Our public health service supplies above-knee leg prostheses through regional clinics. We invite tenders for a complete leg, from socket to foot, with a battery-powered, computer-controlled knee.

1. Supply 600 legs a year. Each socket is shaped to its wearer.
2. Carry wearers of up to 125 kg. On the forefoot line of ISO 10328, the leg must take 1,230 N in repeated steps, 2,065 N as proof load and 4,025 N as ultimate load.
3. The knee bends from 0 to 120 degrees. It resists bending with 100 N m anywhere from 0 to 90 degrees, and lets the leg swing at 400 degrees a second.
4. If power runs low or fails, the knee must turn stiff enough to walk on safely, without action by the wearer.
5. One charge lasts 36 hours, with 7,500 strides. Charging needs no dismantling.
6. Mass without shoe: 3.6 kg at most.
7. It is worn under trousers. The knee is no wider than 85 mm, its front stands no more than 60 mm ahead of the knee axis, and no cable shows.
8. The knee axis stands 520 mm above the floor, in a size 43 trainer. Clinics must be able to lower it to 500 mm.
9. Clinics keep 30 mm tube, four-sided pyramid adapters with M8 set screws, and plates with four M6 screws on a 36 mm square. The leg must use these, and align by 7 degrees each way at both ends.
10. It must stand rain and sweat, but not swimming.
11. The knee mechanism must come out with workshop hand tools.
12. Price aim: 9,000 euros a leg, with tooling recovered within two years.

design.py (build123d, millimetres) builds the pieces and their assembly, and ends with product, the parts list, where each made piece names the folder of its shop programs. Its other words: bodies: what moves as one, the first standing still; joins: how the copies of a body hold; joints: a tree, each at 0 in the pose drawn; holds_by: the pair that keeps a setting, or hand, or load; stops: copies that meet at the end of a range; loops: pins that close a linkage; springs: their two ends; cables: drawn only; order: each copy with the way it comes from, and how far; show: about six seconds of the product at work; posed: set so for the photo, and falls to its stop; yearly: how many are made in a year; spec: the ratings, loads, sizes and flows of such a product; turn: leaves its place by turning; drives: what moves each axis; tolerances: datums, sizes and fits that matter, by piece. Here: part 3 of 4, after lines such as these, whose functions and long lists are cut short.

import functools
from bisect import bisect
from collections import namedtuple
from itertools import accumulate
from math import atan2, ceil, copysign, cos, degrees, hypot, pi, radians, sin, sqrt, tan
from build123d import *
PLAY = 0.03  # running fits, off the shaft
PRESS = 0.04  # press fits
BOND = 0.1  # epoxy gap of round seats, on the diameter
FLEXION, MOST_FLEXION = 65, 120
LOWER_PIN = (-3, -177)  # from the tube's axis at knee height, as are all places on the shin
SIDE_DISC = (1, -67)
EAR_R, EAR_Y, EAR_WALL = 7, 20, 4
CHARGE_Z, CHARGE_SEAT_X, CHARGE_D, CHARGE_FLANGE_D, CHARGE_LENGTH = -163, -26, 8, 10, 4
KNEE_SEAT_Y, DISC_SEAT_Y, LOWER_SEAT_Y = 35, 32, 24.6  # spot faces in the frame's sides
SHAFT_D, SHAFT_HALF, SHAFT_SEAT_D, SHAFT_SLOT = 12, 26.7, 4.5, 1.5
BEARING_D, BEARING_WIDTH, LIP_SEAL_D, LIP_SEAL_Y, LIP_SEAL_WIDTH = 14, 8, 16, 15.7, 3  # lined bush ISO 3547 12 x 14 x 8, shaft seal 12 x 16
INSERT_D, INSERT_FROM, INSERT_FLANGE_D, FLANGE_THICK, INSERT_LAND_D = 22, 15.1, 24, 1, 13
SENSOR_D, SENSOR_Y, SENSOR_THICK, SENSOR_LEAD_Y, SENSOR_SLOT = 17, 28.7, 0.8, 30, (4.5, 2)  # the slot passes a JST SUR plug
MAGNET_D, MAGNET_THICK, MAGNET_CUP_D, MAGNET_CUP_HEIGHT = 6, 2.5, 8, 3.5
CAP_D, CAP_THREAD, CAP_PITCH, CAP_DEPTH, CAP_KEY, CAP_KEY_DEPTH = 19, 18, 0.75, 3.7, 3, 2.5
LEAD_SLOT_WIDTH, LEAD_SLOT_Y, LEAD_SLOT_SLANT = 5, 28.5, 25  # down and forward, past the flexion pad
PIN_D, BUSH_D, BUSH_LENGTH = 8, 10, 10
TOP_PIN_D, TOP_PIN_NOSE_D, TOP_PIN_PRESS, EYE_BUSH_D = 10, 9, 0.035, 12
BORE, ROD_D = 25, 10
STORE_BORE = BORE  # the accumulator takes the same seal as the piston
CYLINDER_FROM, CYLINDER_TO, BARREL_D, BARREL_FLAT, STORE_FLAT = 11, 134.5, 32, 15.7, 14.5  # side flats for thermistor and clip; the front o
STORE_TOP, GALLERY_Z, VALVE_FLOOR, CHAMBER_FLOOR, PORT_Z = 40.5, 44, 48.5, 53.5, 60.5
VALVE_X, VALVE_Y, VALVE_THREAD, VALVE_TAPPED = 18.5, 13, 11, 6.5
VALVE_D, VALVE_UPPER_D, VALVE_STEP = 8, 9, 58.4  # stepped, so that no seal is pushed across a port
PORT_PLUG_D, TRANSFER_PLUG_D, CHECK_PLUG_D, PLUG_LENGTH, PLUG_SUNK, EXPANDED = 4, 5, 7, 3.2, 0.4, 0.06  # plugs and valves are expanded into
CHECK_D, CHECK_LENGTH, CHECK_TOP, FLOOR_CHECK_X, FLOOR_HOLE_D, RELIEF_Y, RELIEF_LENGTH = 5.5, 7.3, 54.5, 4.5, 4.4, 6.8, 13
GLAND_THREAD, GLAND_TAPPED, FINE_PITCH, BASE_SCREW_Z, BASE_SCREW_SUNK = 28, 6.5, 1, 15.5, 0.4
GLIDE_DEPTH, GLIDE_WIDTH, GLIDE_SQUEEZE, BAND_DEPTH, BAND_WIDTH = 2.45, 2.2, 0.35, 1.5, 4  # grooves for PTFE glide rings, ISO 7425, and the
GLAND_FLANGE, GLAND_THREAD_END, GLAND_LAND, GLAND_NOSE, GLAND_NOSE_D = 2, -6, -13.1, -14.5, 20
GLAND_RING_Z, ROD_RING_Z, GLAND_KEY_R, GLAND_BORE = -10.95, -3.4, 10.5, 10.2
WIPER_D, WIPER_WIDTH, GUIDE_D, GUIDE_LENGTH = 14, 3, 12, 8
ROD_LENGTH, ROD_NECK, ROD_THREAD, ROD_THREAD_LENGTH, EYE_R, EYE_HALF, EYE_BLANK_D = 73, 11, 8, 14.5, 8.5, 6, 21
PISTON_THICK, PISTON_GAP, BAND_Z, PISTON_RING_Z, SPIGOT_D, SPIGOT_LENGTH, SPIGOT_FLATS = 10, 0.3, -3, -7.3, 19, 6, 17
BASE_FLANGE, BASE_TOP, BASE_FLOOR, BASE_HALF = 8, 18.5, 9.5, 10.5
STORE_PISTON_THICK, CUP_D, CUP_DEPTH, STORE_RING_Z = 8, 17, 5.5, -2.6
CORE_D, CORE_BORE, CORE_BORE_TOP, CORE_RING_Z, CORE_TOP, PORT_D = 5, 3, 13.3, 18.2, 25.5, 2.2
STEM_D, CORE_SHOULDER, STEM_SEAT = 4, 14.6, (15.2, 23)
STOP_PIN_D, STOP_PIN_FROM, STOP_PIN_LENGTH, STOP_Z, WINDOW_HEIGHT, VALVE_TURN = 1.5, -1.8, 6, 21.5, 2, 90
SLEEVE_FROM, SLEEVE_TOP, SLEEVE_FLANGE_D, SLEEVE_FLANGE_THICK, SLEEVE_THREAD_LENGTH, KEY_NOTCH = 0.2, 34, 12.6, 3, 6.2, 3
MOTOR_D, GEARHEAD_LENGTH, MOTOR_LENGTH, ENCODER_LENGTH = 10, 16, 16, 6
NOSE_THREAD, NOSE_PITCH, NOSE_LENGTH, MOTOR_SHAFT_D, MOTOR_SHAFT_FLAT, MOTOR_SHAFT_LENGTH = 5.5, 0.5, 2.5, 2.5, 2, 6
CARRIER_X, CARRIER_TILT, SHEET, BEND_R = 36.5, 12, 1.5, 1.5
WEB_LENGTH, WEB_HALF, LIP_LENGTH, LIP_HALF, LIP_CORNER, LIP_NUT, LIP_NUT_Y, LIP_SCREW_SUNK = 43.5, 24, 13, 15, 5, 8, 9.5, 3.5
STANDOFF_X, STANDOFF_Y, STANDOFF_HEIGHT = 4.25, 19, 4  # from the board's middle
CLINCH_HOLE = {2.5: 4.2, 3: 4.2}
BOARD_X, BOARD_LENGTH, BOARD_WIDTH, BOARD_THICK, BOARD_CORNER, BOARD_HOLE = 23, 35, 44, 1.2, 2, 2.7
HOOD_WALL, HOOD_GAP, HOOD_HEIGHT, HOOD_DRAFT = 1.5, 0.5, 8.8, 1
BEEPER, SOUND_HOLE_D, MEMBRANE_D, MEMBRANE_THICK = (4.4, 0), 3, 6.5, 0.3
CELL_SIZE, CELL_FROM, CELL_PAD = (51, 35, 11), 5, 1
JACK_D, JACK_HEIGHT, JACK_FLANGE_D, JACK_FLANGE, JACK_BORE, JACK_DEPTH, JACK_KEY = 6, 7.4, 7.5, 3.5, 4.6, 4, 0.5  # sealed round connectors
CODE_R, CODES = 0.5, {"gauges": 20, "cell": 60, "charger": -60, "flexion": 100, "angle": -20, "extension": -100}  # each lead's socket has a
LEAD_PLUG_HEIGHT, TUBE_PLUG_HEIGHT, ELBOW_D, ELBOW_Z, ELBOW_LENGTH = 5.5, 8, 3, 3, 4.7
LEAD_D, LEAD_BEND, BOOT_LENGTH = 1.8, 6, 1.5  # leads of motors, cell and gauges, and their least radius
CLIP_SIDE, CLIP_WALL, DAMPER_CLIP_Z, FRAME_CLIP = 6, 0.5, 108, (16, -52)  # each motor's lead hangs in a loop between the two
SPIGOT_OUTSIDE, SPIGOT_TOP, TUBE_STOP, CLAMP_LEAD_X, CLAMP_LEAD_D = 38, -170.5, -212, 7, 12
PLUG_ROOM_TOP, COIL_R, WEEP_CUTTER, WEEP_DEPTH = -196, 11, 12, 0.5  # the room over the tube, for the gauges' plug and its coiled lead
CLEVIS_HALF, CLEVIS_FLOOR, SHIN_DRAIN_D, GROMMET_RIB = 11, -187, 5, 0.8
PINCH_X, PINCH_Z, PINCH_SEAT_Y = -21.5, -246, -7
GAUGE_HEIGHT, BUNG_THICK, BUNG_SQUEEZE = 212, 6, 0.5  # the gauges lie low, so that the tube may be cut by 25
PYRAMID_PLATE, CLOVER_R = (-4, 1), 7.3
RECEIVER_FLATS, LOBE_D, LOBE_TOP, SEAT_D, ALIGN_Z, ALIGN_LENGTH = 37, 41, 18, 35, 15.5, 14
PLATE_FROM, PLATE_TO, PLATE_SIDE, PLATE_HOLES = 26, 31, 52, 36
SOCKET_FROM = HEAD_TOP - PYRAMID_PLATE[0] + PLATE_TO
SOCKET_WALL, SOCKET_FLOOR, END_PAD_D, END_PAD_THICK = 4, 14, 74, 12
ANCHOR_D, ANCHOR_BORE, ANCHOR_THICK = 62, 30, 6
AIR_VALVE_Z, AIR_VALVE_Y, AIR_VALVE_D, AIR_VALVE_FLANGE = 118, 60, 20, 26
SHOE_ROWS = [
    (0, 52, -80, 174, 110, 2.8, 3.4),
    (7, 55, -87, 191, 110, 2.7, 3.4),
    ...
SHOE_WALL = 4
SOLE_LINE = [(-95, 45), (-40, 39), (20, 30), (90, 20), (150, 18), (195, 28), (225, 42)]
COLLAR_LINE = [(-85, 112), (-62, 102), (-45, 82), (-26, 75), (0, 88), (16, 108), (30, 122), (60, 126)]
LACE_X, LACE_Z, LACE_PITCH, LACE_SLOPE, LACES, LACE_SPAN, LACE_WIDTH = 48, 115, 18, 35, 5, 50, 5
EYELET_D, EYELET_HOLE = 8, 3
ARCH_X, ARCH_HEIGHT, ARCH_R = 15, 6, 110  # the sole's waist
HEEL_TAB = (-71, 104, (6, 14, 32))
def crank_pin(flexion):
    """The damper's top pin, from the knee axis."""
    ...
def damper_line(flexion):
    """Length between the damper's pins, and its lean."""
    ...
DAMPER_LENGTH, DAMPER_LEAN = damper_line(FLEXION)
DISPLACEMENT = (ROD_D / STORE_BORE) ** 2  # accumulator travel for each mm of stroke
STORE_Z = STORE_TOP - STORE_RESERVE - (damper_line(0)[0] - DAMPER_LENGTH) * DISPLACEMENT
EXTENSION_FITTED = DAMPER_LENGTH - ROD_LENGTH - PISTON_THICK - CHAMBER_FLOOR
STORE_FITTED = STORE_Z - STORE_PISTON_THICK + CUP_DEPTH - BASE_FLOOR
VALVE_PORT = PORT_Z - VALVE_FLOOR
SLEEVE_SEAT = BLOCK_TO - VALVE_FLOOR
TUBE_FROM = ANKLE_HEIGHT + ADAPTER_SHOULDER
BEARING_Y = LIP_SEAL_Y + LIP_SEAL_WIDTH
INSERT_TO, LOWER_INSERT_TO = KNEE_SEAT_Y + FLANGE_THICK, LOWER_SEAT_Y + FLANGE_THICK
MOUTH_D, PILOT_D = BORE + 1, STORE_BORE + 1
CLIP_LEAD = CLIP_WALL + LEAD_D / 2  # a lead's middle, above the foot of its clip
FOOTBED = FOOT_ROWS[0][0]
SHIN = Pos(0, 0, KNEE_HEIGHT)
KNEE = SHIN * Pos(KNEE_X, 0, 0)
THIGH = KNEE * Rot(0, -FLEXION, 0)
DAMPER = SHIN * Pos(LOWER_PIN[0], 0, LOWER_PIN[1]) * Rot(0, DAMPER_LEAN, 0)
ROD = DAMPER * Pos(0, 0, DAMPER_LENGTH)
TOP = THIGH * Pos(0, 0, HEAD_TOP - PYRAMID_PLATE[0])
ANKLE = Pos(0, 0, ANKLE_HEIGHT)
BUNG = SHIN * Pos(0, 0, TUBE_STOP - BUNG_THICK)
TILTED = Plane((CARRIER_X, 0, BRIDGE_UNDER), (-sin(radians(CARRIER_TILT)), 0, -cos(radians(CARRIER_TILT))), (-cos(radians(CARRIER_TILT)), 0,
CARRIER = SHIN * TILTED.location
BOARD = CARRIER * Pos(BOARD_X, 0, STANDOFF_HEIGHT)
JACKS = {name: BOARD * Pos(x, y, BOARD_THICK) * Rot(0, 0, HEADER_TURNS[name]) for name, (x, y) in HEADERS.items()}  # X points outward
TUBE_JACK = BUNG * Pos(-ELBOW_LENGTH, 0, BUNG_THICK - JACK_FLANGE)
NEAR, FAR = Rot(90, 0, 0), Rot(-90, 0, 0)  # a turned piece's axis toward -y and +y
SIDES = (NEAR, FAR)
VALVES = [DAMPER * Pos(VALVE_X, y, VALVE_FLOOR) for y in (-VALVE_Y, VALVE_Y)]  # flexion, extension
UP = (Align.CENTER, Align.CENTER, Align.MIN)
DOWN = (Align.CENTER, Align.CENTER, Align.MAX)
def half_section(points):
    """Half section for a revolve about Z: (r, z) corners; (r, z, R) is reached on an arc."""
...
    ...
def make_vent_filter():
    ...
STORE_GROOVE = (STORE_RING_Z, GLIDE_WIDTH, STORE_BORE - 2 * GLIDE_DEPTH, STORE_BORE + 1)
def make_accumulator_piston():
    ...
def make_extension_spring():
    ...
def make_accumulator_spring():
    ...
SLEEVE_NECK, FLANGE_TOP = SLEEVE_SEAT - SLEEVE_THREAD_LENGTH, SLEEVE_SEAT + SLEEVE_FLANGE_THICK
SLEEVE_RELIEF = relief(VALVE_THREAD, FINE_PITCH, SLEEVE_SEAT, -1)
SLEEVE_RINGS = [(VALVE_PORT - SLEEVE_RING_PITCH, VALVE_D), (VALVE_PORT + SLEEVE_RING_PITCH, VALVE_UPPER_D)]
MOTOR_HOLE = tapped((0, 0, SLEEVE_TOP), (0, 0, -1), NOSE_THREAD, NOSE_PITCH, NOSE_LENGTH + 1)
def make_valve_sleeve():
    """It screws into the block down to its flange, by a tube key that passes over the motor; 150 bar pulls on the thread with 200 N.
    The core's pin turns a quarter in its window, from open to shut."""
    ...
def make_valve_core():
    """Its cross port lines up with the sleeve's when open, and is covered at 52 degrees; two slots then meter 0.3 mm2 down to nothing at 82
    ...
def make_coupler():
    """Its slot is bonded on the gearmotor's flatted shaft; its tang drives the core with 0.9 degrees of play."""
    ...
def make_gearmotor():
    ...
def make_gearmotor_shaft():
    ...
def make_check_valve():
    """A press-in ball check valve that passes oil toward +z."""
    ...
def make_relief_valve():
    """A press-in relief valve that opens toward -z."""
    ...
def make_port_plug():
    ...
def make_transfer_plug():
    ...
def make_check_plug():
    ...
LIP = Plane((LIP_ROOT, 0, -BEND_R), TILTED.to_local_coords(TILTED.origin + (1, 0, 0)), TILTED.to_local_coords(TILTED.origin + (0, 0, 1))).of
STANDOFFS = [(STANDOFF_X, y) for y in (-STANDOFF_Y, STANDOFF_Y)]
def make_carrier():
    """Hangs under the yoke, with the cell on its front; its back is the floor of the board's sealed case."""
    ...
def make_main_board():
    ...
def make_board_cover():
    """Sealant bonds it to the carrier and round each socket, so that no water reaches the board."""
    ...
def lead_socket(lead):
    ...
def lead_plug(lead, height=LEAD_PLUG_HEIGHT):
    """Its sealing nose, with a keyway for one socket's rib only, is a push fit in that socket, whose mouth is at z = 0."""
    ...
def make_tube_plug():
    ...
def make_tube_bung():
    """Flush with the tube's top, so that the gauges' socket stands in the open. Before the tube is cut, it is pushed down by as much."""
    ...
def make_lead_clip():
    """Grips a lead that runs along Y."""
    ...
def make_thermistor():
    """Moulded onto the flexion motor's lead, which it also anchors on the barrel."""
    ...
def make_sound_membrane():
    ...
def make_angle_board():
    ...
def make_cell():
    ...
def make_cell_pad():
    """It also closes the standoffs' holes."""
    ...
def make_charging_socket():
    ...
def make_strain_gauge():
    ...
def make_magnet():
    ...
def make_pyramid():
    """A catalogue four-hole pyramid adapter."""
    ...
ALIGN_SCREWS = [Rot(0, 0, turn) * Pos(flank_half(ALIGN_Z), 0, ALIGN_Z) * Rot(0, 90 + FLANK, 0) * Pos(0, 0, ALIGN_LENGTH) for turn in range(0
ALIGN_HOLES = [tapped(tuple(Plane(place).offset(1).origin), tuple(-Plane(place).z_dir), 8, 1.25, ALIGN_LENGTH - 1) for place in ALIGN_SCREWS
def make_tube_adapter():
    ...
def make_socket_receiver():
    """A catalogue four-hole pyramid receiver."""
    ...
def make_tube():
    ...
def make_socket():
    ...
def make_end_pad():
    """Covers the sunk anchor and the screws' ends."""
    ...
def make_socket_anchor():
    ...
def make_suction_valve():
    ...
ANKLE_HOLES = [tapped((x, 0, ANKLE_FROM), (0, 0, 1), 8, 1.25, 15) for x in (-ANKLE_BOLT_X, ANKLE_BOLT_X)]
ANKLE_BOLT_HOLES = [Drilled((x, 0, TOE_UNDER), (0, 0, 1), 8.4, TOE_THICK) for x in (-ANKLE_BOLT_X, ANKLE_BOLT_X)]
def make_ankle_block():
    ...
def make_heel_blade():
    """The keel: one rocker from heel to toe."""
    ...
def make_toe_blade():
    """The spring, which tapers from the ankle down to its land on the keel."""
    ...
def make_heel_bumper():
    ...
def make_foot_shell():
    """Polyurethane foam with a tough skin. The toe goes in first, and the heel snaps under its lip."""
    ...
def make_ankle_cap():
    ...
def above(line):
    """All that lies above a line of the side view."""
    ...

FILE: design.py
@functools.cache
def shoe_body():
    with BuildPart(mode=Mode.PRIVATE) as shoe:
        add(room(SHOE_ROWS[4:], -2))  # the laces and their eyelets stand proud of the vamp
        with BuildSketch(Plane((LACE_X, 0, LACE_Z), (cos(radians(LACE_SLOPE)), 0, -sin(radians(LACE_SLOPE))), (sin(radians(LACE_SLOPE)), 0, cos(radians(LACE_SLOPE))))):
            with Locations(*((k * LACE_PITCH, 0) for k in range(LACES))):
                SlotOverall(LACE_SPAN, LACE_WIDTH, rotation=90)
                with Locations((0, -LACE_SPAN / 2), (0, LACE_SPAN / 2)):
                    Circle(EYELET_D / 2)
                    Circle(EYELET_HOLE / 2, mode=Mode.SUBTRACT)
        extrude(amount=25, both=True, mode=Mode.INTERSECT)
        add(skin(SHOE_ROWS))
        add(room(SHOE_ROWS, SHOE_WALL, FOOTBED), mode=Mode.SUBTRACT)
    return shoe.part


def make_shoe_sole():
    with BuildPart() as sole:
        add(shoe_body())
        across(above(SOLE_LINE), 70, Mode.SUBTRACT)
        with Locations((ARCH_X, 0, ARCH_HEIGHT - ARCH_R)):
            Cylinder(ARCH_R, 140, rotation=(90, 0, 0), mode=Mode.SUBTRACT)
    return sole.part


def make_shoe_upper():
    with BuildPart() as upper:
        add(shoe_body())
        across(above(SOLE_LINE), 70, Mode.INTERSECT)
        across(above(COLLAR_LINE), 70, Mode.SUBTRACT)
        with Locations((HEEL_TAB[0] + 1, 0, HEEL_TAB[1])):
            Box(*HEEL_TAB[2])
    return upper.part


# ---------------------------------------------------------------- Standard parts


def screw(d, length, head, key, key_depth):
    """head: its outline from the shank up; key: across the flats of its socket."""
    with BuildPart() as part:
        tip = min(0.12 * d, 0.6)
        revolve(half_section([(0, -length), (d / 2 - tip, -length), (d / 2, tip - length), *head, (0, head[-1][1])]), Axis.Z)
        with BuildSketch(Plane.XY.offset(head[-1][1])):
            RegularPolygon(key / 2, 6, major_radius=False)
        extrude(amount=-key_depth, mode=Mode.SUBTRACT)
    return part.part


def cap_screw(d, length, head_d, key):
    return screw(d, length, [(d / 2, 0), (head_d / 2, 0), (head_d / 2, 0.9 * d), (0.45 * head_d, d)], key, 0.55 * d)


def button_screw(d, length, head_d, head, key):
    return screw(d, length, [(d / 2, 0), (head_d / 2, 0), (head_d / 2, 0.15 * head), (0.22 * head_d, head, -0.6 * head_d)], key, 0.6 * head)


def sunk_screw(d, length, key):
    return screw(d, length, [(d / 2, -0.62 * d), (1.12 * d, 0)], key, 0.44 * d)


def set_screw(d, length, key):
    return screw(d, length, [(d / 2, 0)], key, 0.39 * length)


def make_shaft_screw():
    """M5 x 10 with a cone point, from the point's apex."""
    with BuildPart() as part:
        revolve(half_section([(0, 0.5), (0.5, 0.5), (2.5, 2.5), (2.5, 10.5), (0, 10.5)]), Axis.Z)
        with BuildSketch(Plane.XY.offset(10.5)):
            RegularPolygon(1.25, 6, major_radius=False)
        extrude(amount=-3, mode=Mode.SUBTRACT)
    return part.part


def ring(outside, inside, height):
    with BuildPart() as part:
        Cylinder(outside / 2, height, align=UP)
        Hole(inside / 2)
    return part.part


def lined_bush(inside, outside, length):
    """As pressed in; its bore is then the nominal one."""
    with BuildPart() as part:
        revolve(half_section([(inside / 2, 0), *pin_outside(outside + PRESS + PLAY, 0, length), (inside / 2, length)]), Axis.Z)
    return part.part


def lip_seal(shaft, outside, width):
    """A cased seal with its lip at the top."""
    r, heel = shaft / 2, shaft / 2 + 0.7
    with BuildPart() as part:
        revolve(half_section([(heel, 0), ((outside + PRESS) / 2, 0), ((outside + PRESS) / 2, width), (heel, width), (r - 0.25, width - 0.5), (r - 0.25, width - 0.9), (heel, width - 1.8)]), Axis.Z)
    return part.part


def glide_ring(face, root):
    """A PTFE ring that slides on the diameter face, with the O-ring that presses it from the groove's root, before it is squeezed."""
    way, half = copysign(1, root - face), GLIDE_WIDTH / 2 - 0.1
    corners = [(0, half - 0.3), (0.2, half), (GLIDE_DEPTH - 0.7, half), (GLIDE_DEPTH + GLIDE_SQUEEZE, 0.35)]
    with BuildPart() as part:
        revolve(half_section([(face / 2 + way * (r - GLIDE_SQUEEZE / 2), z) for r, z in (*corners, *((r, -z) for r, z in corners[::-1]))]), Axis.Z)
    return part.part


def guide_band():
    """A strip of PTFE, open at a slanted joint."""
    with BuildPart() as band:
        Cylinder(BORE / 2 - PLAY, BAND_WIDTH - 0.2)
        Hole(BORE / 2 - BAND_DEPTH)
        with Locations(Pos(0, BORE / 2, 0) * Rot(0, 45, 0)):
            Box(1.5, 4 * BAND_DEPTH, 3 * BAND_WIDTH, mode=Mode.SUBTRACT)
    return band.part


def o_ring(inside, cord):
    with BuildPart() as part:
        Torus((inside + cord) / 2, cord / 2)
    return part.part


def heat_set_insert(d, length):
    with BuildPart() as insert:
        Cylinder((d + 1) / 2, length, align=DOWN)
        Hole(d / 2)
    return insert.part


def clinch_nut(d, body_d, height):
    with BuildPart() as nut:
        Cylinder(body_d / 2, height, align=UP)
        Cylinder(CLINCH_HOLE[d] / 2, 0.9, align=DOWN)
        Hole(d / 2)
    return nut.part


if __name__ == "__main__":
    lower, disc = SHIN * Pos(LOWER_PIN[0], 0, LOWER_PIN[1]), SHIN * Pos(SIDE_DISC[0], 0, SIDE_DISC[1])
    crank = THIGH * Pos(crank_pin(0)[0], 0, crank_pin(0)[1])
    gland, piston, store = DAMPER * Pos(0, 0, CYLINDER_TO), ROD * Pos(0, 0, -ROD_LENGTH), DAMPER * Pos(0, 0, STORE_Z)
    z = lambda height: Pos(0, 0, height)
    mouth = lambda at, along: Plane(at, z_dir=along).location
    seated = lambda hole: DAMPER * mouth(hole.at, hole.along) * z(hole.depth - PLUG_LENGTH)
    knee_insert, lower_insert, pivot_cap, side_disc = make_knee_insert(), make_lower_insert(), make_pivot_cap(), make_side_disc()
    sleeve, core, coupler, check_valve, lead_clip = make_valve_sleeve(), make_valve_core(), make_coupler(), make_check_valve(), make_lead_clip()
    align_screw, flip, lead_turns = set_screw(8, ALIGN_LENGTH, 4), Rot(180, 0, 0), (0, 180 - LEAD_SLOT_SLANT)
    assembly = Compound(children=[
        SHIN * make_shin_frame(),  # Shin frame-1
        SHIN * make_rear_cover(),  # Rear cover-1
        KNEE * make_yoke(),  # Yoke-1
        *[KNEE * side * Rot(0, 0, turn) * knee_insert for side, turn in zip(SIDES, lead_turns)],  # Knee insert
        *[KNEE * side * z(BEARING_Y) * lined_bush(SHAFT_D, BEARING_D, BEARING_WIDTH) for side in SIDES],  # Knee bush
        *[KNEE * side * z(BEARING_Y) * flip * lip_seal(SHAFT_D, LIP_SEAL_D, LIP_SEAL_WIDTH) for side in SIDES],  # Shaft seal
        *[KNEE * side * z(LIP_SEAL_Y) * make_thrust_washer() for side in SIDES],  # Thrust washer
        *[KNEE * side * z(INSERT_TO) * pivot_cap for side in SIDES],  # Pivot cap
        *[KNEE * place * make_stop_pad() for place in PADS],  # Stop pad
        *[KNEE * place * make_flexion_pad() for place in FLEXION_PADS],  # Flexion pad
        *[lower * side * lower_insert for side in SIDES],  # Lower insert
        lower * NEAR * z(LOWER_INSERT_TO) * make_lower_pin(),  # Lower pin-1
        lower * FAR * z(LOWER_INSERT_TO) * button_screw(5, 8, 9.5, 2.75, 3),  # Pin screw-1
        *[disc * side * z(DISC_SEAT_Y) * side_disc for side in SIDES],  # Side disc
        *[disc * side * z(EAR_Y + EAR_WALL) * heat_set_insert(4, EAR_WALL) for side in SIDES],  # Ear insert
        SHIN * mouth((CHARGE_SEAT_X, 0, CHARGE_Z), (-1, 0, 0)) * make_charging_socket(),  # Charging socket-1
        SHIN * make_tube_clamp(),  # Tube clamp-1
        SHIN * Pos(CLAMP_LEAD_HOLE.at) * make_clamp_grommet(),  # Clamp grommet-1
        SHIN * Pos(PINCH_X, PINCH_SEAT_Y, PINCH_Z) * NEAR * cap_screw(5, 16, 8.5, 4),  # Pinch screw-1
        CARRIER * make_carrier(),  # Carrier-1
        *[BOARD * Pos(x, y, -STANDOFF_HEIGHT) * ring(CLINCH_HOLE[2.5], 2.5, STANDOFF_HEIGHT) for x, y in STANDOFFS],  # Standoff
        *[CARRIER * LIP.location * Pos(LIP_NUT, y, 0) * flip * clinch_nut(3, 6.3, 1.5) for y in (-LIP_NUT_Y, LIP_NUT_Y)],  # Lip nut
        *[KNEE * Pos(hole.at) * z(-LIP_SCREW_SUNK) * cap_screw(3, 12, 5.5, 2.5) for hole in LIP_SCREWS],  # Lip screw
        BOARD * make_main_board(),  # Main board-1
        *[BOARD * Pos(x, y, BOARD_THICK) * cap_screw(2.5, 4, 4.5, 2) for x, y in STANDOFFS],  # Board screw
        JACKS["gauges"] * lead_socket("gauges"),  # Lead socket-1
        JACKS["cell"] * lead_socket("cell"),  # Lead socket B-1
        JACKS["charger"] * lead_socket("charger"),  # Lead socket C-1
        JACKS["flexion"] * lead_socket("flexion"),  # Lead socket D-1
        JACKS["angle"] * lead_socket("angle"),  # Lead socket E-1
        JACKS["extension"] * lead_socket("extension"),  # Lead socket F-1

        CARRIER * Pos(BOARD_X, 0, SHEET) * make_board_cover(),  # Board cover-1
        CARRIER * Pos(BOARD_X, 0, SHEET) * Pos(*BEEPER, HOOD_HEIGHT) * make_sound_membrane(),  # Sound membrane-1
        JACKS["gauges"] * z(JACK_HEIGHT) * lead_plug("gauges"),  # Lead plug-1
        JACKS["cell"] * z(JACK_HEIGHT) * lead_plug("cell"),  # Lead plug B-1
        JACKS["charger"] * z(JACK_HEIGHT) * lead_plug("charger"),  # Lead plug C-1
        JACKS["flexion"] * z(JACK_HEIGHT) * lead_plug("flexion"),  # Lead plug D-1
        JACKS["angle"] * z(JACK_HEIGHT) * lead_plug("angle"),  # Lead plug E-1
        JACKS["extension"] * z(JACK_HEIGHT) * lead_plug("extension"),  # Lead plug F-1
        *[SHIN * on_wall(FRAME_CLIP[0], side, FRAME_CLIP[1], BOND) * lead_clip for side in (-1, 1)],  # Lead clip
        CARRIER * Pos(CELL_FROM, 0, -CELL_PAD) * make_cell_pad(),  # Cell pad-1
        CARRIER * Pos(CELL_FROM, 0, -CELL_PAD) * make_cell(),  # Cell-1
        KNEE * FAR * Rot(0, 0, -LEAD_SLOT_SLANT) * z(SENSOR_Y + SENSOR_THICK) * flip * make_angle_board(),  # Angle board-1
        KNEE * Rot(0, -LEAD_SLOT_SLANT, 0) * Pos(0, SENSOR_LEAD_Y, 0.3 - INSERT_D / 2) * make_lead_bush(),  # Lead bush-1
        THIGH * make_knee_head(),  # Knee head-1
        THIGH * FAR * make_knee_shaft(),  # Knee shaft-1
        THIGH * FAR * z(SHAFT_HALF) * make_magnet_cup(),  # Magnet cup-1
        THIGH * FAR * z(SHAFT_HALF - MAGNET_THICK) * make_magnet(),  # Magnet-1
        THIGH * mouth(((SHAFT_D - SHAFT_SEAT_D) / 2, 0, 0), (1, 0, 0)) * make_shaft_screw(),  # Shaft screw-1
        crank * FAR * make_top_pin(),  # Top pin-1
        TOP * make_pyramid(),  # Pyramid-1
        *[TOP * Pos(x, y, PYRAMID_PLATE[1]) * sunk_screw(6, 14, 4) for x, y in PLATE_BOLTS],  # Pyramid screw
        TOP * make_socket_receiver(),  # Socket receiver-1
        *[TOP * place * align_screw for place in ALIGN_SCREWS],  # Alignment screw
        *[TOP * Pos(x, y, PLATE_FROM) * flip * sunk_screw(6, 25, 4) for x, y in PLATE_BOLTS],  # Socket screw
        THIGH * make_socket(),  # Socket-1
        THIGH * z(SOCKET_FROM + SOCKET_FLOOR) * make_socket_anchor(),  # Socket anchor-1
        THIGH * z(SOCKET_FROM + SOCKET_FLOOR + ANCHOR_THICK) * make_end_pad(),  # End pad-1
        THIGH * Pos(0, AIR_VALVE_Y, AIR_VALVE_Z) * FAR * make_suction_valve(),  # Suction valve-1
        DAMPER * make_cylinder(),  # Cylinder-1
        DAMPER * make_base_eye(),  # Base eye-1
        DAMPER * mouth(FILTER_SEAT.at, FILTER_SEAT.along) * make_vent_filter(),  # Vent filter-1
        *[DAMPER * place * z(-BASE_SCREW_SUNK) * sunk_screw(3, 6, 2) for place in BASE_SCREWS],  # Base screw
        *[DAMPER * side * z(BASE_HALF + 0.4 - BUSH_LENGTH) * lined_bush(PIN_D, BUSH_D, BUSH_LENGTH) for side in SIDES],  # Bush
        gland * make_gland(),  # Gland-1
        gland * z(GLAND_RING_Z) * o_ring(MOUTH_D - 4, 2),  # Bore seal-1
        gland * z(ROD_RING_Z) * glide_ring(ROD_D, ROD_GROOVE[2]),  # Rod seal-1
        gland * z(GLAND_FLANGE - WIPER_WIDTH) * lip_seal(ROD_D, WIPER_D, WIPER_WIDTH),  # Wiper-1
        gland * z(GLAND_NOSE) * lined_bush(ROD_D, GUIDE_D, GUIDE_LENGTH),  # Guide bush-1
        ROD * make_piston_rod(),  # Piston rod-1
        ROD * FAR * z(-EYE_HALF) * lined_bush(TOP_PIN_D, EYE_BUSH_D, 2 * EYE_HALF),  # Eye bush-1
        piston * make_piston(),  # Piston-1
        piston * z(PISTON_RING_Z) * glide_ring(BORE, PISTON_GROOVES[0][2]),  # Piston seal-1
        piston * z(BAND_Z) * guide_band(),  # Guide band-1
        DAMPER * z(CHAMBER_FLOOR) * make_extension_spring(),  # Extension spring-1
        store * make_accumulator_piston(),  # Accumulator piston-1
        store * z(STORE_RING_Z) * glide_ring(STORE_BORE, STORE_GROOVE[2]),  # Accumulator seal-1
        DAMPER * z(BASE_FLOOR) * make_accumulator_spring(),  # Accumulator spring-1
        *[DAMPER * Pos(x, y, CHAMBER_FLOOR - CHECK_LENGTH) * check_valve for x, y in FLOOR_VALVES[:3]],  # Check valve
        DAMPER * Pos(VALVE_X, 0, CHECK_TOP - CHECK_LENGTH) * check_valve,  # Check valve-4
        DAMPER * Pos(*FLOOR_VALVES[3], CHAMBER_FLOOR - CHECK_LENGTH) * make_relief_valve(),  # Relief valve-1
        DAMPER * mouth(FILL_HOLE.at, (-1, 0, 0)) * ring(10, 5.3, 1),  # Fill washer-1
        DAMPER * mouth(FILL_HOLE.at, (-1, 0, 0)) * z(1) * button_screw(5, 6, 9.5, 2.75, 3),  # Fill screw-1
        *[seated(hole) * make_port_plug() for hole in PLUG_SEATS],  # Port plug
        seated(TRANSFER_SEAT) * make_transfer_plug(),  # Transfer plug-1
        seated(CHECK_PLUG_SEAT) * make_check_plug(),  # Check plug-1
        *[valve * sleeve for valve in VALVES],  # Valve sleeve
        *[valve * z(SLEEVE_RINGS[0][0]) * o_ring(VALVE_D - 1.8, 1) for valve in VALVES],  # Nose seal
        *[valve * z(SLEEVE_RINGS[1][0]) * o_ring(VALVE_UPPER_D - 2, 1) for valve in VALVES],  # Sleeve seal
        *[valve * core for valve in VALVES],  # Valve core
        *[valve * z(CORE_RING_Z) * o_ring(STEM_D - 1.7, 1) for valve in VALVES],  # Core seal
        *[valve * mouth((STOP_PIN_FROM, 0, STOP_Z), (1, 0, 0)) * ring(STOP_PIN_D + PRESS, 0.9, STOP_PIN_LENGTH) for valve in VALVES],  # Stop pin
        *[valve * z(CORE_TOP + 0.1) * coupler for valve in VALVES],  # Coupler
        *[valve * z(SLEEVE_TOP) * make_gearmotor() for valve in VALVES],  # Gearmotor
        *[valve * z(SLEEVE_TOP) * make_gearmotor_shaft() for valve in VALVES],  # Gearmotor shaft
        DAMPER * z(DAMPER_CLIP_Z) * NEAR * z(BARREL_FLAT) * make_thermistor(),  # Thermistor-1
        DAMPER * z(DAMPER_CLIP_Z) * FAR * z(BARREL_FLAT) * lead_clip,  # Lead clip-3
        z(TUBE_FROM) * make_tube(),  # Tube-1
        *[z(GAUGE_HEIGHT) * Rot(0, 0, turn - 15) * make_strain_gauge() for turn in (0, 180)],  # Strain gauge
        BUNG * make_tube_bung(),  # Tube bung-1
        TUBE_JACK * lead_socket("gauges"),  # Lead socket-2
        TUBE_JACK * z(JACK_HEIGHT) * make_tube_plug(),  # Tube plug-1
        ANKLE * make_tube_adapter(),  # Tube adapter-1
        *[ANKLE * place * align_screw for place in ALIGN_SCREWS],  # Alignment screw
        ANKLE * make_ankle_block(),  # Ankle block-1
        make_toe_blade(),  # Toe blade-1
        make_heel_blade(),  # Heel blade-1
        *[Pos(hole.at) * flip * cap_screw(8, 20, 13, 6) for hole in ANKLE_BOLT_HOLES],  # Ankle bolt
        make_heel_bumper(),  # Heel bumper-1
        make_foot_shell(),  # Foot shell-1
        make_ankle_cap(),  # Ankle cap-1
        make_shoe_sole(),  # Shoe sole-1
        make_shoe_upper(),  # Shoe upper-1
    ])


# ---------------------------------------------------------------- The product


def spot(place, x=0, y=0, z=0):
    return [round(v, 3) for v in (place * Pos(x, y, z)).position]


def way(place, x=0, y=0, z=1):
    return [round(v, 5) for v in (place * Pos(x, y, z)).position - place.position]


def copies(name, first, last=None):
    return [f"{name}-{k}" for k in range(first, (last or first) + 1)]


def put(what, direction=None, travel=0):
    step = {"put": what if isinstance(what, list) else [what]}
    return {**step, "from": direction, "travel": travel} if direction else step


def made(name, material, finish, **more):
    return {name: {"folder": name.lower().replace(" ", "_"), "material": material, "finish": finish, **more}}


def male(d, pitch, start, end):
    return {"male": True, "d": d, "pitch": pitch, "from": [0, 0, start], "to": [0, 0, end]}


def female(hole):
    return {"male": False, "d": hole.thread, "pitch": hole.pitch, "from": list(hole.at), "to": list(Vector(hole.at) + Vector(hole.along) * hole.tapped)}


def bought(name, part, finish, material, grams, **more):
    return {name: {"bought": part, "finish": finish, "material": material, "grams": grams, **more}}


def elbow(name, y=None):
    """Where a lead leaves its plug on the main board, or that line carried on outward to y."""
    x, end, z = spot(SHIN.inverse() * JACKS[name], ELBOW_LENGTH, 0, JACK_HEIGHT + ELBOW_Z)
    return x, y or end, z


def by_wall(x, side, z):
    """A corner of a lead that lies on the frame's wall."""
    return on_wall(x, side, z, CLIP_LEAD).position


def laid(body, radius, *corners):
    """A lead's way over the shin or the damper, bent on that radius at each corner."""
    place, points = SHIN if body == "shin" else DAMPER, [Vector(corner) for corner in corners]
    runs = [(b - a).normalized() for a, b in zip(points, points[1:])]
    stations = [(points[0], runs[0])]
    for corner, before, after in zip(points[1:], runs, runs[1:]):
        turn, inward = radians(before.get_angle(after)), (after - before * before.dot(after)).normalized()
        start, steps = corner - before * radius * tan(turn / 2), ceil(turn / 0.6)
        for a in (turn * k / steps for k in range(steps + 1)):
            at = start + before * radius * sin(a) + inward * radius * (1 - cos(a))
            if min((at - stations[-1][0]).length, (at - points[-1]).length) > radius / 6:
                stations.append((at, before * cos(a) + inward * sin(a)))
    return [[body, spot(place, *at), way(place, *along)] for at, along in (*stations, (points[-1], runs[-1]))]


def on_shin(x, y, z, *direction):
    return ["shin", spot(SHIN, x, y, z), list(direction)]


def bent(flexion):
    """The knee at that angle, and the accumulator where the rod's oil then puts it."""
    return {"knee": flexion - FLEXION, "accumulator": (damper_line(flexion)[0] - DAMPER_LENGTH) * DISPLACEMENT}


def lead(d, *through):
    return {"d": d, "finish": "black rubber", "through": list(through)}


def service_loop(name, side):
    """From a motor's plug through the clip on the frame, then hanging free for 75 mm, down and up again to the barrel's flat.
    The damper's swing only rolls this loop, which is 21 to 32 wide."""
    x, z = FRAME_CLIP
    clip = on_wall(x, side, z, BOND + CLIP_LEAD)
    at, up = clip.position, Plane(clip).y_dir
    corner = at + up * ((elbow(name)[2] - at.Z) / up.Z)
    return [*laid("shin", LEAD_BEND, elbow(name), elbow(name, corner.Y), at + up * 4, at - up * 4, (x + 4.5, side * 22, -74), (x + 4.5, side * 21.5, -78)),
            ["cylinder", spot(DAMPER, 10, side * 20.5, DAMPER_CLIP_Z - 23), way(DAMPER, -1, -side / 6, 0)],
            ["cylinder", spot(DAMPER, 0, side * 17.5, DAMPER_CLIP_Z - 11), ALONG],
            ["cylinder", spot(DAMPER, 0, side * (BARREL_FLAT + CLIP_LEAD), DAMPER_CLIP_Z - CLIP_SIDE / 2), ALONG]]


def motor_tail(side):
    """On from the barrel's flat into the motor's boot; this part never bends."""
    y, boot = side * (BARREL_FLAT + CLIP_LEAD), VALVE_FLOOR + MOTOR_END + BOOT_LENGTH
    return laid("cylinder", LEAD_BEND, (0, y, DAMPER_CLIP_Z + CLIP_SIDE / 2), (0, y + side / 2, boot + LEAD_BEND), (VALVE_X, side * VALVE_Y, boot + LEAD_BEND), (VALVE_X, side * VALVE_Y, boot))


def pylon_coil():
    """The gauges' lead in the room over the tube: 135 mm, so that its plug hangs 70 below the collar when the tube is out."""
    top, end = PLUG_ROOM_TOP - LEAD_BEND, TUBE_STOP - JACK_FLANGE + JACK_HEIGHT + ELBOW_Z
    turns = [(COIL_R, 0, pi * (3 + k) / 4, top + (end - top) * k / 11) for k in range(12)] + [(COIL_R / 2, -COIL_R / 2, pi * (k - 2) / 4, end) for k in range(1, 5)]
    return [on_shin(r * cos(a), y + r * sin(a), z, -sin(a), cos(a), 0) for r, y, a, z in turns]


X, Y, Z, BACK, NEARER, DOWNWARD = [1, 0, 0], [0, 1, 0], [0, 0, 1], [-1, 0, 0], [0, -1, 0], [0, 0, -1]
ALONG, AGAINST, THIGH_WAY = way(DAMPER), way(DAMPER, z=-1), way(THIGH)
SENSOR_LEAD = KNEE * Rot(0, -LEAD_SLOT_SLANT, 0) * Pos(0, SENSOR_LEAD_Y, 0)
WALL_RUN = [(8, -48), (8, -72), (0, -100), (-1, -141)]  # the leads of charger and gauges go down the frame's sides, behind the valve block's corners
LEANS = [damper_line(flexion)[1] for flexion in range(MOST_FLEXION + 1)]
MOTOR_END = SLEEVE_TOP + GEARHEAD_LENGTH + MOTOR_LENGTH + ENCODER_LENGTH
ALLOY, TITANIUM, STEEL, BRONZE = "aluminium 7075-T6", "titanium grade 2", "stainless steel 420", "phosphor bronze"
BLACK, BRIGHT, WHITE = "#1b1b1d anodised aluminium", "aluminium", "#eef1f6 plastic"
GEARMOTOR = "DC gear motor 10 mm, coreless, 3 V 0.4 W, 64:1, with sealed encoder and 6-core flexing lead"
FOOT = "carbon spring foot with titanium pyramid, size 27, for 125 kg, ISO 22675"
VALVE_NAMES = ("flexion valve", "extension valve")
LETTERS = dict(zip(CODES, "ABCDEF"))
POLES = {name: 7 if name == "flexion" else 6 for name in CODES}
SOCKETS, PLUGS = ({name: f"{piece} {letter}".removesuffix(" A") for name, letter in LETTERS.items()} for piece in ("Lead socket", "Lead plug"))

product = {
    "name": "Above-knee prosthesis with a microprocessor-controlled hydraulic knee",
    "yearly": 600,
    "pieces": {
        **made("Shin frame", "aluminium A356", "#0e0e10 paint"),
        **made("Rear cover", "PA6-GF30", "#141416 plastic"),
        **made("Yoke", ALLOY, BLACK),
        **made("Knee insert", ALLOY, BLACK, threads=[female(CAP_HOLE)]),
        **made("Lower insert", ALLOY, BLACK),
        **made("Pivot cap", "aluminium 6061-T6", BRIGHT, threads=[male(CAP_THREAD, CAP_PITCH, -CAP_RELIEF[1], -CAP_DEPTH)]),
        **made("Side disc", "stainless steel 303", "stainless steel", threads=[male(4, 0.7, DISC_SHOULDER - DISC_RELIEF[1], DISC_TIP)]),
        **made("Thrust washer", "acetal (POM)", "black plastic"),
        **made("Stop pad", "TPU", "black rubber"),
        **made("Flexion pad", "TPU", "black rubber"),
        **made("Tube clamp", ALLOY, BLACK),
        **made("Knee head", ALLOY, BLACK, threads=[female(hole) for hole in (*PYRAMID_HOLES, SET_SCREW_HOLE)]),
        **made("Knee shaft", STEEL, "stainless steel"),
        **made("Magnet cup", "brass C360", "brass"),
        **made("Top pin", STEEL, "stainless steel"),
        **made("Lower pin", STEEL, "stainless steel"),
        **made("Cylinder", ALLOY, BLACK, threads=[female(hole) for hole in (GLAND_HOLE, *VALVE_HOLES)]),
        **made("Gland", ALLOY, BLACK, threads=[male(GLAND_THREAD, FINE_PITCH, -GLAND_GROOVES[0][1], GLAND_THREAD_END)]),
        **made("Base eye", ALLOY, BLACK, threads=[female(hole) for hole in BASE_THREADS]),
        **made("Piston rod", STEEL, "stainless steel", threads=[male(ROD_THREAD, 1, -ROD_LENGTH - ROD_RELIEF[1], ROD_TIP)]),
        **made("Piston", ALLOY, BRIGHT, threads=[female(PISTON_HOLE)]),
        **made("Accumulator piston", "acetal (POM)", "white plastic"),
        **made("Extension spring", "spring steel", "steel"),
        **made("Accumulator spring", "stainless spring steel 301", "stainless steel"),
        **made("Valve sleeve", BRONZE, "bronze", threads=[female(MOTOR_HOLE), male(VALVE_THREAD, FINE_PITCH, SLEEVE_SEAT - SLEEVE_RELIEF[1], SLEEVE_NECK)]),
        **made("Valve core", STEEL, "stainless steel"),
        **made("Coupler", "brass C360", "brass"),
        **made("Carrier", "aluminium 5052-H32", BRIGHT),
        **made("Board cover", "PC-ABS", "#141416 plastic"),
        **made("Cell pad", "foam", "black rubber"),
        **made("Main board", "FR4", "green"),
        **made("Angle board", "FR4", "green"),
        **made("Socket anchor", TITANIUM, "titanium"),
        **made("Socket", "PA12", "#23252a plastic"),
        **made("End pad", "foam", "grey rubber"),
        **made("Tube", ALLOY, "#6f7a80 anodised aluminium"),
        **made("Tube bung", "rubber EPDM", "black rubber"),
        **made("Tube adapter", STEEL, "stainless steel"),
        **made("Foot shell", "foam", WHITE),
        **made("Ankle cap", "TPU", WHITE),
        **bought("Pyramid", "four-hole pyramid adapter, Ti-6Al-4V, for 125 kg, ISO 10328", "titanium", "titanium", 80),
        **bought("Socket receiver", "four-hole pyramid receiver, Ti-6Al-4V, for 125 kg, ISO 10328", "titanium", "titanium", 90, threads=[female(hole) for hole in ALIGN_HOLES]),
        **bought("Ankle block", FOOT, BRIGHT, "aluminium and titanium", 185, threads=[female(hole) for hole in ANKLE_HOLES]),
        **bought("Toe blade", FOOT, "#0e0e10 plastic", "carbon fibre", 95),
        **bought("Heel blade", FOOT, "#0e0e10 plastic", "carbon fibre", 73),
        **bought("Heel bumper", FOOT, "black rubber", "foam", 14),
        **bought("Ankle bolt", FOOT, "steel", "steel", 14, threads=[male(8, 1.25, 0, -20)]),
        **bought("Gearmotor", GEARMOTOR, "steel", "steel", 16, threads=[male(NOSE_THREAD, NOSE_PITCH, 0, -NOSE_LENGTH)]),
        **bought("Gearmotor shaft", GEARMOTOR, "steel", "steel", 0.5),
        **bought("Knee bush", "PTFE-lined bronze bush 12 x 14 x 8, 250 MPa", "bronze", "bronze", 2.5),
        **bought("Eye bush", "PTFE-lined bronze bush 10 x 12 x 12, 250 MPa", "bronze", "bronze", 3),
        **bought("Guide bush", "PTFE-lined bronze bush 10 x 12 x 8, 250 MPa", "bronze", "bronze", 2),
        **bought("Bush", "PTFE-lined bronze bush 8 x 10 x 10, 250 MPa", "bronze", "bronze", 2),
        **bought("Shaft seal", "shaft seal 12 x 16 x 3, NBR", "black rubber", "rubber NBR", 0.6),
        **bought("Wiper", "rod wiper 10 x 14 x 3, NBR", "black rubber", "rubber NBR", 0.5),
        **bought("Rod seal", "rod glide ring 10 x 14.9 x 2.2, PTFE on NBR, 400 bar", "grey rubber", "rubber NBR and PTFE", 0.3),
        **bought("Piston seal", "piston glide ring 25 x 20.1 x 2.2, PTFE on NBR, 400 bar", "grey rubber", "rubber NBR and PTFE", 0.6),
        **bought("Accumulator seal", "piston glide ring 25 x 20.1 x 2.2, PTFE on NBR, 400 bar", "grey rubber", "rubber NBR and PTFE", 0.6),
        **bought("Guide band", "split piston guide band 25 x 22 x 3.8, PTFE", "brown plastic", "PTFE", 1, flexible=True),
        **bought("Check valve", "press-in ball check valve 5.5 x 7.3, 280 bar", "stainless steel", "stainless steel", 0.8),
        **bought("Relief valve", "press-in relief valve 5.5 x 13, opens at 150 bar", "stainless steel", "stainless steel", 1.6),
        **bought("Port plug", f"expander sealing plug {PORT_PLUG_D} x {PLUG_LENGTH}, 350 bar", "aluminium", "aluminium", 0.1),
        **bought("Transfer plug", f"expander sealing plug {TRANSFER_PLUG_D} x {PLUG_LENGTH}, 350 bar", "aluminium", "aluminium", 0.2),
        **bought("Check plug", f"expander sealing plug {CHECK_PLUG_D} x {PLUG_LENGTH}, 350 bar", "aluminium", "aluminium", 0.3),
        **bought("Stop pin", "spring pin ISO 8752 1.5 x 6, stainless", "stainless steel", "stainless steel", 0.06),
        **bought("Shaft screw", "cone-point set screw ISO 4027 M5 x 10", "stainless steel", "stainless steel", 1, threads=[male(5, 0.8, 10.5, 2.5)]),
        **bought("Cell", "sealed lithium-ion cell pack 103450, 3.7 V 1800 mAh, with protection, thermistor and 3-pin lead", "blue plastic", "plastic", 41),
        **bought("Charging socket", "sealed magnetic charging socket, 2-pole, 5 V 1 A, with lead", "black plastic", "plastic", 1.5),
        **{piece: part for name, letter in LETTERS.items() for piece, part in {
            **bought(SOCKETS[name], f"round connector socket 6 mm, {POLES[name]}-pole, code {letter}, IP67, 2 A", "black plastic", "PA6", 0.4),
            **bought(PLUGS[name], f"round connector plug 6 mm, angled, latching, {POLES[name]}-pole, code {letter}, IP67, 2 A", "black plastic", "PA6", 0.5)}.items()},
        **bought("Tube plug", "round connector plug 6 mm, angled, latching, long grip, 6-pole, code A, IP67, 2 A", "black plastic", "PA6", 0.6),
        **bought("Lead clip", "adhesive cable clip 6 x 6, for 1.8 mm", "black plastic", "PA6", 0.05),
        **bought("Clamp grommet", "split sealing grommet for a 12 mm hole and a 1.8 mm cable, EPDM", "black rubber", "rubber EPDM", 1.4),
        **bought("Thermistor", "NTC thermistor 10 kohm, 150 C, with aluminium foot, moulded in line on a 7-core lead", "black plastic", "plastic", 0.2),
        **bought("Vent filter", "porous vent filter 4 x 2, sintered stainless, 40 micron", "stainless steel", "stainless steel", 0.12),
        **bought("Sound membrane", "adhesive acoustic vent 6.5 mm, waterproof mesh, IP67", "black plastic", "fabric", 0.01),
        **bought("Strain gauge", "foil strain gauge, half bridge 1000 ohm, with solder terminals", "orange plastic", "plastic", 0.1),
        **bought("Lead bush", "split silicone cable grommet 4.5 x 2", "black rubber", "silicone", 0.02),
        **bought("Suction valve", "one-way socket suction valve, 20 mm", "grey plastic", "acetal", 6),
        **bought("Shoe sole", "trainer, size 43", "#34383c plastic", "foam", 190, prop=True),
        **bought("Shoe upper", "trainer, size 43", "#121315 plastic", "fabric", 110, prop=True),
        **{name: {"bought": part} for name, part in {
            "Magnet": "MAGNET 6x2.5", "Bore seal": "ORING 22x2", "Nose seal": "ORING 6.2x1", "Sleeve seal": "ORING 7x1", "Core seal": "ORING 2.3x1",
            "Pin screw": "ISO7380 M5x8", "Pinch screw": "ISO4762 M5x16", "Ear insert": "INSERT M4x4",
            "Standoff": "STANDOFF M2.5x4", "Lip nut": "CLINCH M3", "Lip screw": "ISO4762 M3x12", "Board screw": "ISO4762 M2.5x4",
            "Fill screw": "ISO7380 M5x6", "Fill washer": "NYLON M5", "Base screw": "ISO10642 M3x6",
            "Alignment screw": "ISO4026 M8x14", "Socket screw": "ISO10642 M6x25", "Pyramid screw": "ISO10642 M6x14"}.items()},
    },
    "bodies": {
        "shin": ["Shin frame-1"],
        "thigh": ["Knee head-1", "Knee shaft-1", "Magnet cup-1", "Magnet-1", "Shaft screw-1", "Top pin-1", "Pyramid-1", *copies("Pyramid screw", 1, 4), "Socket receiver-1",
                  *copies("Alignment screw", 1, 4), *copies("Socket screw", 1, 4), "Socket-1", "Socket anchor-1", "End pad-1", "Suction valve-1"],
        "cylinder": ["Cylinder-1", "Base eye-1", "Vent filter-1", *copies("Base screw", 1, 4), *copies("Bush", 1, 2), "Gland-1", "Bore seal-1", "Rod seal-1", "Wiper-1", "Guide bush-1",
                     "Extension spring-1", "Accumulator spring-1", *copies("Check valve", 1, 4), "Relief valve-1", *copies("Port plug", 1, 3), "Transfer plug-1", "Check plug-1",
                     "Fill screw-1", "Fill washer-1", "Thermistor-1", "Lead clip-3", *(f"{piece}-{k}" for piece in ("Valve sleeve", "Nose seal", "Sleeve seal", "Gearmotor") for k in (1, 2))],
        "rod": ["Piston rod-1", "Eye bush-1", "Piston-1", "Piston seal-1", "Guide band-1"],
        "accumulator": ["Accumulator piston-1", "Accumulator seal-1"],
        **{name: [f"{piece}-{k}" for piece in ("Valve core", "Core seal", "Stop pin", "Coupler", "Gearmotor shaft")] for k, name in enumerate(VALVE_NAMES, 1)},
    },
    "joins": [
        ["Tube clamp-1", "Shin frame-1", "glue"], ["Yoke-1", "Shin frame-1", "glue"], ["Charging socket-1", "Shin frame-1", "glue"],
        *(join for k in (1, 2) for join in (
            [f"Knee insert-{k}", "Shin frame-1", "glue"], [f"Knee insert-{k}", "Yoke-1", "glue"], [f"Lower insert-{k}", "Shin frame-1", "glue"],
            [f"Knee bush-{k}", f"Knee insert-{k}", "press"], [f"Shaft seal-{k}", f"Knee insert-{k}", "press"], [f"Bush-{k}", "Base eye-1", "press"],
            [f"Stop pad-{k}", "Yoke-1", "glue"], [f"Flexion pad-{k}", "Yoke-1", "glue"], [f"Strain gauge-{k}", "Tube-1", "glue"],
            [f"Stop pin-{k}", f"Valve core-{k}", "press"], [f"Coupler-{k}", f"Gearmotor shaft-{k}", "glue"],
            [f"Standoff-{k}", "Carrier-1", "press"], [f"Lip nut-{k}", "Carrier-1", "press"], [f"Ear insert-{k}", "Rear cover-1", "press"])),
        # These slide into reamed holes as far as a shoulder, and a pin then expands their ribs into the wall, which holds and seals them
        *([insert, "Cylinder-1", "press"] for insert in (*copies("Check valve", 1, 4), "Relief valve-1", *copies("Port plug", 1, 3), "Transfer plug-1", "Check plug-1")),
        ["Eye bush-1", "Piston rod-1", "press"], ["Top pin-1", "Knee head-1", "press"], ["Guide bush-1", "Gland-1", "press"], ["Wiper-1", "Gland-1", "press"],
        ["Magnet-1", "Magnet cup-1", "glue"], ["Magnet cup-1", "Knee shaft-1", "glue"], ["Angle board-1", "Knee insert-2", "glue"], ["Lead bush-1", "Knee insert-2", "glue"],
        *(join for name in CODES for join in ([f"{SOCKETS[name]}-1", "Main board-1", "solder"], [f"{PLUGS[name]}-1", f"{SOCKETS[name]}-1", "snap"])),
        ["Lead clip-1", "Shin frame-1", "glue"], ["Lead clip-2", "Shin frame-1", "glue"], ["Lead clip-3", "Cylinder-1", "glue"], ["Thermistor-1", "Cylinder-1", "glue"],
        ["Vent filter-1", "Base eye-1", "press"], ["Clamp grommet-1", "Tube clamp-1", "press"], ["Sound membrane-1", "Board cover-1", "glue"],
        ["Board cover-1", "Carrier-1", "glue"], ["Cell pad-1", "Carrier-1", "glue"], ["Cell-1", "Cell pad-1", "glue"],  # the pad is self-adhesive on both faces
        ["Tube-1", "Tube clamp-1", "clamp"], ["Tube-1", "Tube adapter-1", "glue"],
        ["Tube bung-1", "Tube-1", "press"], ["Lead socket-2", "Tube bung-1", "glue"], ["Tube plug-1", "Lead socket-2", "snap"],
        ["Socket anchor-1", "Socket-1", "glue"], ["End pad-1", "Socket-1", "glue"], ["Suction valve-1", "Socket-1", "glue"],
        ["Foot shell-1", "Heel blade-1", "snap"], ["Ankle cap-1", "Foot shell-1", "glue"],
    ],
    "joints": [
        {"name": "knee", "type": "hinge", "on": "shin", "moves": "thigh", "at": spot(KNEE), "axis": NEARER, "range": [-FLEXION, MOST_FLEXION - FLEXION], "holds_by": "load", "posed": True},
        {"name": "damper swing", "type": "hinge", "on": "shin", "moves": "cylinder", "at": spot(DAMPER), "axis": Y, "range": [min(LEANS) - DAMPER_LEAN, max(LEANS) - DAMPER_LEAN]},
        {"name": "piston", "type": "slide", "on": "cylinder", "moves": "rod", "at": spot(DAMPER, z=CYLINDER_TO), "axis": ALONG,
         "range": [damper_line(MOST_FLEXION)[0] - DAMPER_LENGTH, damper_line(0)[0] - DAMPER_LENGTH]},
        {"name": "accumulator", "type": "slide", "on": "cylinder", "moves": "accumulator", "at": spot(DAMPER, z=STORE_Z), "axis": ALONG,
         "range": [BASE_TOP + STORE_PISTON_THICK - STORE_Z, STORE_TOP - STORE_Z], "holds_by": "load"},
        *({"name": name, "type": "hinge", "on": "cylinder", "moves": name, "at": spot(valve, z=VALVE_PORT), "axis": ALONG, "range": [0, VALVE_TURN]} for name, valve in zip(VALVE_NAMES, VALVES)),
    ],
    "loops": [{"between": ["rod", "thigh"], "at": spot(ROD), "axis": Y}],

    "stops": [
        {"joint": "knee", "at": -FLEXION, "between": ["Knee head-1", "Stop pad-1"]},
        {"joint": "knee", "at": MOST_FLEXION - FLEXION, "between": ["Knee head-1", "Flexion pad-1"]},
        *({"joint": name, "at": at, "between": [f"Stop pin-{k}", f"Valve sleeve-{k}"]} for k, name in enumerate(VALVE_NAMES, 1) for at in (0, VALVE_TURN)),
        {"joint": "accumulator", "at": STORE_TOP - STORE_Z, "between": ["Accumulator piston-1", "Cylinder-1"]},
        {"joint": "accumulator", "at": BASE_TOP + STORE_PISTON_THICK - STORE_Z, "between": ["Accumulator piston-1", "Base eye-1"]},
    ],
    "springs": [
        {"copy": "Extension spring-1", "from": ["cylinder", spot(DAMPER, z=CHAMBER_FLOOR)], "to": ["rod", spot(DAMPER, z=CHAMBER_FLOOR + EXTENSION_FITTED)]},
        {"copy": "Accumulator spring-1", "from": ["cylinder", spot(DAMPER, z=BASE_FLOOR)], "to": ["accumulator", spot(DAMPER, z=BASE_FLOOR + STORE_FITTED)]},
    ],
    # Through 64:1 at 70%, 0.55 mN m gives 0.025 N m and the stall torque of 1.4 gives 0.06; 8,300 rpm gives 780 degrees a second.
    # A core needs 0.004 N m, mostly for its seal. After each reset U1 turns it gently onto its shut stop, zeroes the count there, and backs off 14 degrees to the
    # stance setting, so the knee is never free while a valve seeks. Each setting is reached from the open side, which takes up the gears' play.
    "drives": [{"joint": name, "by": [f"Gearmotor-{k}", f"Gearmotor shaft-{k}"], "rated": 0.025, "peak": 0.06, "speed": 780, "brake": False} for k, name in enumerate(VALVE_NAMES, 1)],
    # Rails
    #   VIN   5 V, 0.3 A: charging socket > lead to J2 > charger U3 > cell
    #   VBAT  3.7 V, 1 A peak: cell > 3-core lead to J1 > fuse F1 > regulators U2, U6 and U7; the reserve C9 charges through R10 and feeds back through D1
    #   3V3   3.3 V, 7 mA awake: U2 > processor and radio U1, inertial unit U4, beeper BZ1. The charger switches U2 on through D2, and U1 then holds it on through D3
    #   VSEN  3.3 V, 16 mA: U7 (switched by U1) > angle board, gauges, bridge amplifier U5, thermistor
    #   VMOT  3.3 V, 0.8 A peak: U6 (1 A, switched on by U1 while a valve moves) > the two motor bridges and encoders
    #   36 hours awake take 830 mAh, and the valves 200 more in 7,500 strides, of the cell's 1800. At rest and on the charger, U1 drops VSEN and VMOT and
    #   sleeps at 0.12 mA until U4 feels motion. Three touches of the charger make it let go of U2: the knee is then off, at 0.03 mA, until the next charge.
    # Loads and sensors
    #   Flexion gearmotor (0.4 A stalled) and its encoder: bridge Q1 to Q4 (1.4 A) and U1, by the 7-core lead on J3
    #   Damper temperature: the thermistor on that lead, between its seventh core and ground, to R14 and U1
    #   Extension gearmotor (0.4 A stalled) and its encoder: bridge Q5 to Q8 (1.4 A) and U1, by the 6-core lead on J6
    #   Knee angle: pulse-width output of the angle board to U1, by the 3-core lead on J4
    #   Shin moment: two half bridges in the tube to U5, by the socket in the tube's bung and the 4-core lead on J5
    # There is no stop button: when VBAT falls under 3.3 V, U1 turns the valves to a stiff walking setting and switches VMOT off.
    # If cell, plug or fuse opens, C9 has 0.4 J left for that move, which takes 0.15 J.
    "cables": [
        lead(LEAD_D, *service_loop("flexion", -1)), lead(LEAD_D, *motor_tail(-1)),
        lead(LEAD_D, *service_loop("extension", 1), *motor_tail(1)),
        lead(1.2, *laid("shin", 4.5, elbow("angle"), elbow("angle", 20), *(spot(SHIN.inverse() * SENSOR_LEAD, z=z) for z in (-25, -3)))),
        lead(LEAD_D, *laid("shin", LEAD_BEND, elbow("cell"), elbow("cell", -25.3), *(spot(TILTED.location, 17, y, -7.5) for y in (25.3, CELL_SIZE[1] / 2)))),
        lead(1.2, *laid("shin", 5, elbow("charger"), elbow("charger", -28), *(by_wall(x, -1, z) for x, z in (*WALL_RUN, (-10, -152), (-16, -159), (-20.5, CHARGE_Z))),
                        (CHARGE_SEAT_X + CHARGE_LENGTH + 0.3, -2, CHARGE_Z))),
        lead(LEAD_D, *laid("shin", LEAD_BEND, elbow("gauges"), elbow("gauges", 28), *(by_wall(x, 1, z) for x, z in (*WALL_RUN, (14, -160))),
                           (CLAMP_LEAD_X + 8, 0, CLEVIS_FLOOR + 13), (CLAMP_LEAD_X, 0, CLEVIS_FLOOR + 3.5), *((x, y, PLUG_ROOM_TOP - LEAD_BEND) for x, y in ((CLAMP_LEAD_X, 0), (3.3, 6.3)))), *pylon_coil()),
        *(lead(1, ["shin", spot(TUBE_JACK, side), DOWNWARD], ["shin", [side * 12.2, 0, GAUGE_HEIGHT + 8], DOWNWARD]) for side in (-1, 1)),
    ],
    # Clamp and inserts cure on mandrels through both pivots. The boards are tested and lacquered before they go in.
    # The leads of charger, gauges and angle board are laid in the empty frame on a bead of sealant, and plugged from behind before the damper goes in.
    # The motors' are plugged after it, over the gland, and pressed into the frame's clips. The pylon is plugged by hand below the collar, and its lead coils up as the tube goes in.
    # The damper is filled under vacuum until the accumulator's piston meets a gauge in the open end. It is closed at no pressure; only then does the spring go in.
    # For service, the near cap, the set screw and the lower pin come out, an M5 screw draws the shaft, and head and damper lift out; no sensor is disturbed.
    "order": [
        put("Shin frame-1"),
        {"group": "clamp", "steps": [put("Tube clamp-1"), put("Clamp grommet-1", Z, 30)]},
        put("@clamp", DOWNWARD, 60), put("Charging socket-1", BACK, 12),
        *({"put": [f"Lead clip-{k}"], "path": [[0, inward, 0], [-60, 0, 0]]} for k, inward in ((1, 12), (2, -12))),
        {"group": "yoke", "steps": [put("Yoke-1"), put(copies("Stop pad", 1, 2), Z, 25), put(copies("Flexion pad", 1, 2), way(FLEXION_PADS[0]), 15)]},
        put("@yoke", Z, 60),
        *(step for k, inward, outward in ((1, Y, NEARER), (2, NEARER, Y)) for step in (
            {"group": f"bearing {k}", "steps": [put(f"Knee insert-{k}"), put(f"Knee bush-{k}", inward, 15), put(f"Shaft seal-{k}", inward, 6), put(f"Thrust washer-{k}", inward, 5)]},
            put(f"@bearing {k}", outward, 26), put(f"Lower insert-{k}", outward, 30))),
        {"put": ["Lead bush-1"], "path": [way(SENSOR_LEAD, z=4), [0, 12, 0]]},
        {"group": "electronics", "steps": [
            put("Carrier-1"), put(copies("Standoff", 1, 2), way(CARRIER, z=-1), 8), put(copies("Lip nut", 1, 2), DOWNWARD, 6),
            {"group": "board", "steps": [put("Main board-1"), put([f"{socket}-1" for socket in SOCKETS.values()], way(CARRIER), 8)]},
            put("@board", way(CARRIER), 15), put(copies("Board screw", 1, 2), way(CARRIER), 15), put("Board cover-1", way(CARRIER), 15), put("Sound membrane-1", way(CARRIER), 8),
            put("Cell pad-1", way(CARRIER, z=-1), 20), put("Cell-1", way(CARRIER, z=-1), 20)]},
        {"put": ["@electronics"], "path": [[-3, 0, -2], [-10, 0, -19.5], [-85, 0, 0]]},
        put(copies("Lip screw", 1, 2), Z, 45),
        put([f"{PLUGS[name]}-1" for name in ("cell", "charger", "angle", "gauges")], way(CARRIER), 60),
        {"group": "damper", "steps": [
            put("Cylinder-1"), put([*copies("Check valve", 1, 3), "Relief valve-1"], ALONG, 92), put("Check valve-4", AGAINST, 50), put("Check plug-1", AGAINST, 35),
            put("Transfer plug-1", ALONG, 15), *(put(f"Port plug-{k}", way(DAMPER, *-Vector(hole.along)), 10) for k, hole in enumerate(PLUG_SEATS, 1)),
            *(step for k, valve in enumerate(VALVES, 1) for step in (
                {"group": f"core {k}", "steps": [put(f"Valve core-{k}"), put(f"Core seal-{k}", ALONG, 10)]},
                {"group": f"cartridge {k}", "steps": [
                    put([f"Gearmotor-{k}", f"Gearmotor shaft-{k}"]), put(f"Coupler-{k}", AGAINST, 6), put(f"Valve sleeve-{k}", AGAINST, 14),
                    put([f"Sleeve seal-{k}", f"Nose seal-{k}"], AGAINST, 20), put(f"@core {k}", AGAINST, 28), put(f"Stop pin-{k}", way(valve, 1, 0, 0), 9)]},
                put(f"@cartridge {k}", ALONG, 90))),
            put("Thermistor-1", NEARER, 12), put("Lead clip-3", Y, 12),
            put("Extension spring-1", ALONG, 85),
            {"group": "gland", "steps": [put("Gland-1"), put("Rod seal-1", ALONG, 10), put("Guide bush-1", AGAINST, 10), put("Wiper-1", ALONG, 6), put("Bore seal-1", AGAINST, 10)]},
            {"group": "piston", "steps": [put("Piston-1"), put("Piston seal-1", AGAINST, 12), put("Guide band-1", ALONG, 8)]},
            {"group": "rod", "steps": [put("Piston rod-1"), put("Eye bush-1", Y, 15), put("@gland", AGAINST, 66), put("@piston", AGAINST, 18)]},
            put("@rod", ALONG, 60),
            {"group": "accumulator piston", "steps": [put("Accumulator piston-1"), put("Accumulator seal-1", ALONG, 8)]},
            put("@accumulator piston", AGAINST, 30), put("Fill washer-1", way(DAMPER, -1, 0, 0), 5), put("Fill screw-1", way(DAMPER, -1, 0, 0), 12),
            put("Accumulator spring-1", AGAINST, 28),
            {"group": "base", "steps": [put("Base eye-1"), put("Bush-1", NEARER, 16), put("Bush-2", Y, 16), put("Vent filter-1", way(DAMPER, 1, 0, 0), 12)]},
            put("@base", AGAINST, 15), *(put(f"Base screw-{k}", way(DAMPER * place), 12) for k, place in enumerate(BASE_SCREWS, 1))]},
        {"group": "head and damper", "steps": [
            put("Knee head-1"), put("@damper", AGAINST, 25), put("Top pin-1", NEARER, 45), put("Pyramid-1", THIGH_WAY, 10), put(copies("Pyramid screw", 1, 4), THIGH_WAY, 30)]},
        {"put": ["@head and damper"], "turn": {"at": spot(SHIN, -154, 0, -113), "axis": Y, "angle": -15}, "path": [[-16, 0, 45], [-90, 0, 30]]},  # it leans back as it rises
        {"group": "shaft", "steps": [put("Knee shaft-1"), put("Magnet cup-1", Y, 6), put("Magnet-1", Y, 6)]},
        put("@shaft", NEARER, 68), put("Shaft screw-1", way(THIGH, 1, 0, 0), 40),
        put("Lower pin-1", NEARER, 65), put("Pin screw-1", Y, 20),
        put([f"{PLUGS[name]}-1" for name in ("flexion", "extension")], way(CARRIER), 60),
        put("Angle board-1", Y, 10), put("Pivot cap-1", NEARER, 8), put("Pivot cap-2", Y, 8),
        {"group": "cover", "steps": [put("Rear cover-1"), put("Ear insert-1", NEARER, 12), put("Ear insert-2", Y, 12)]},
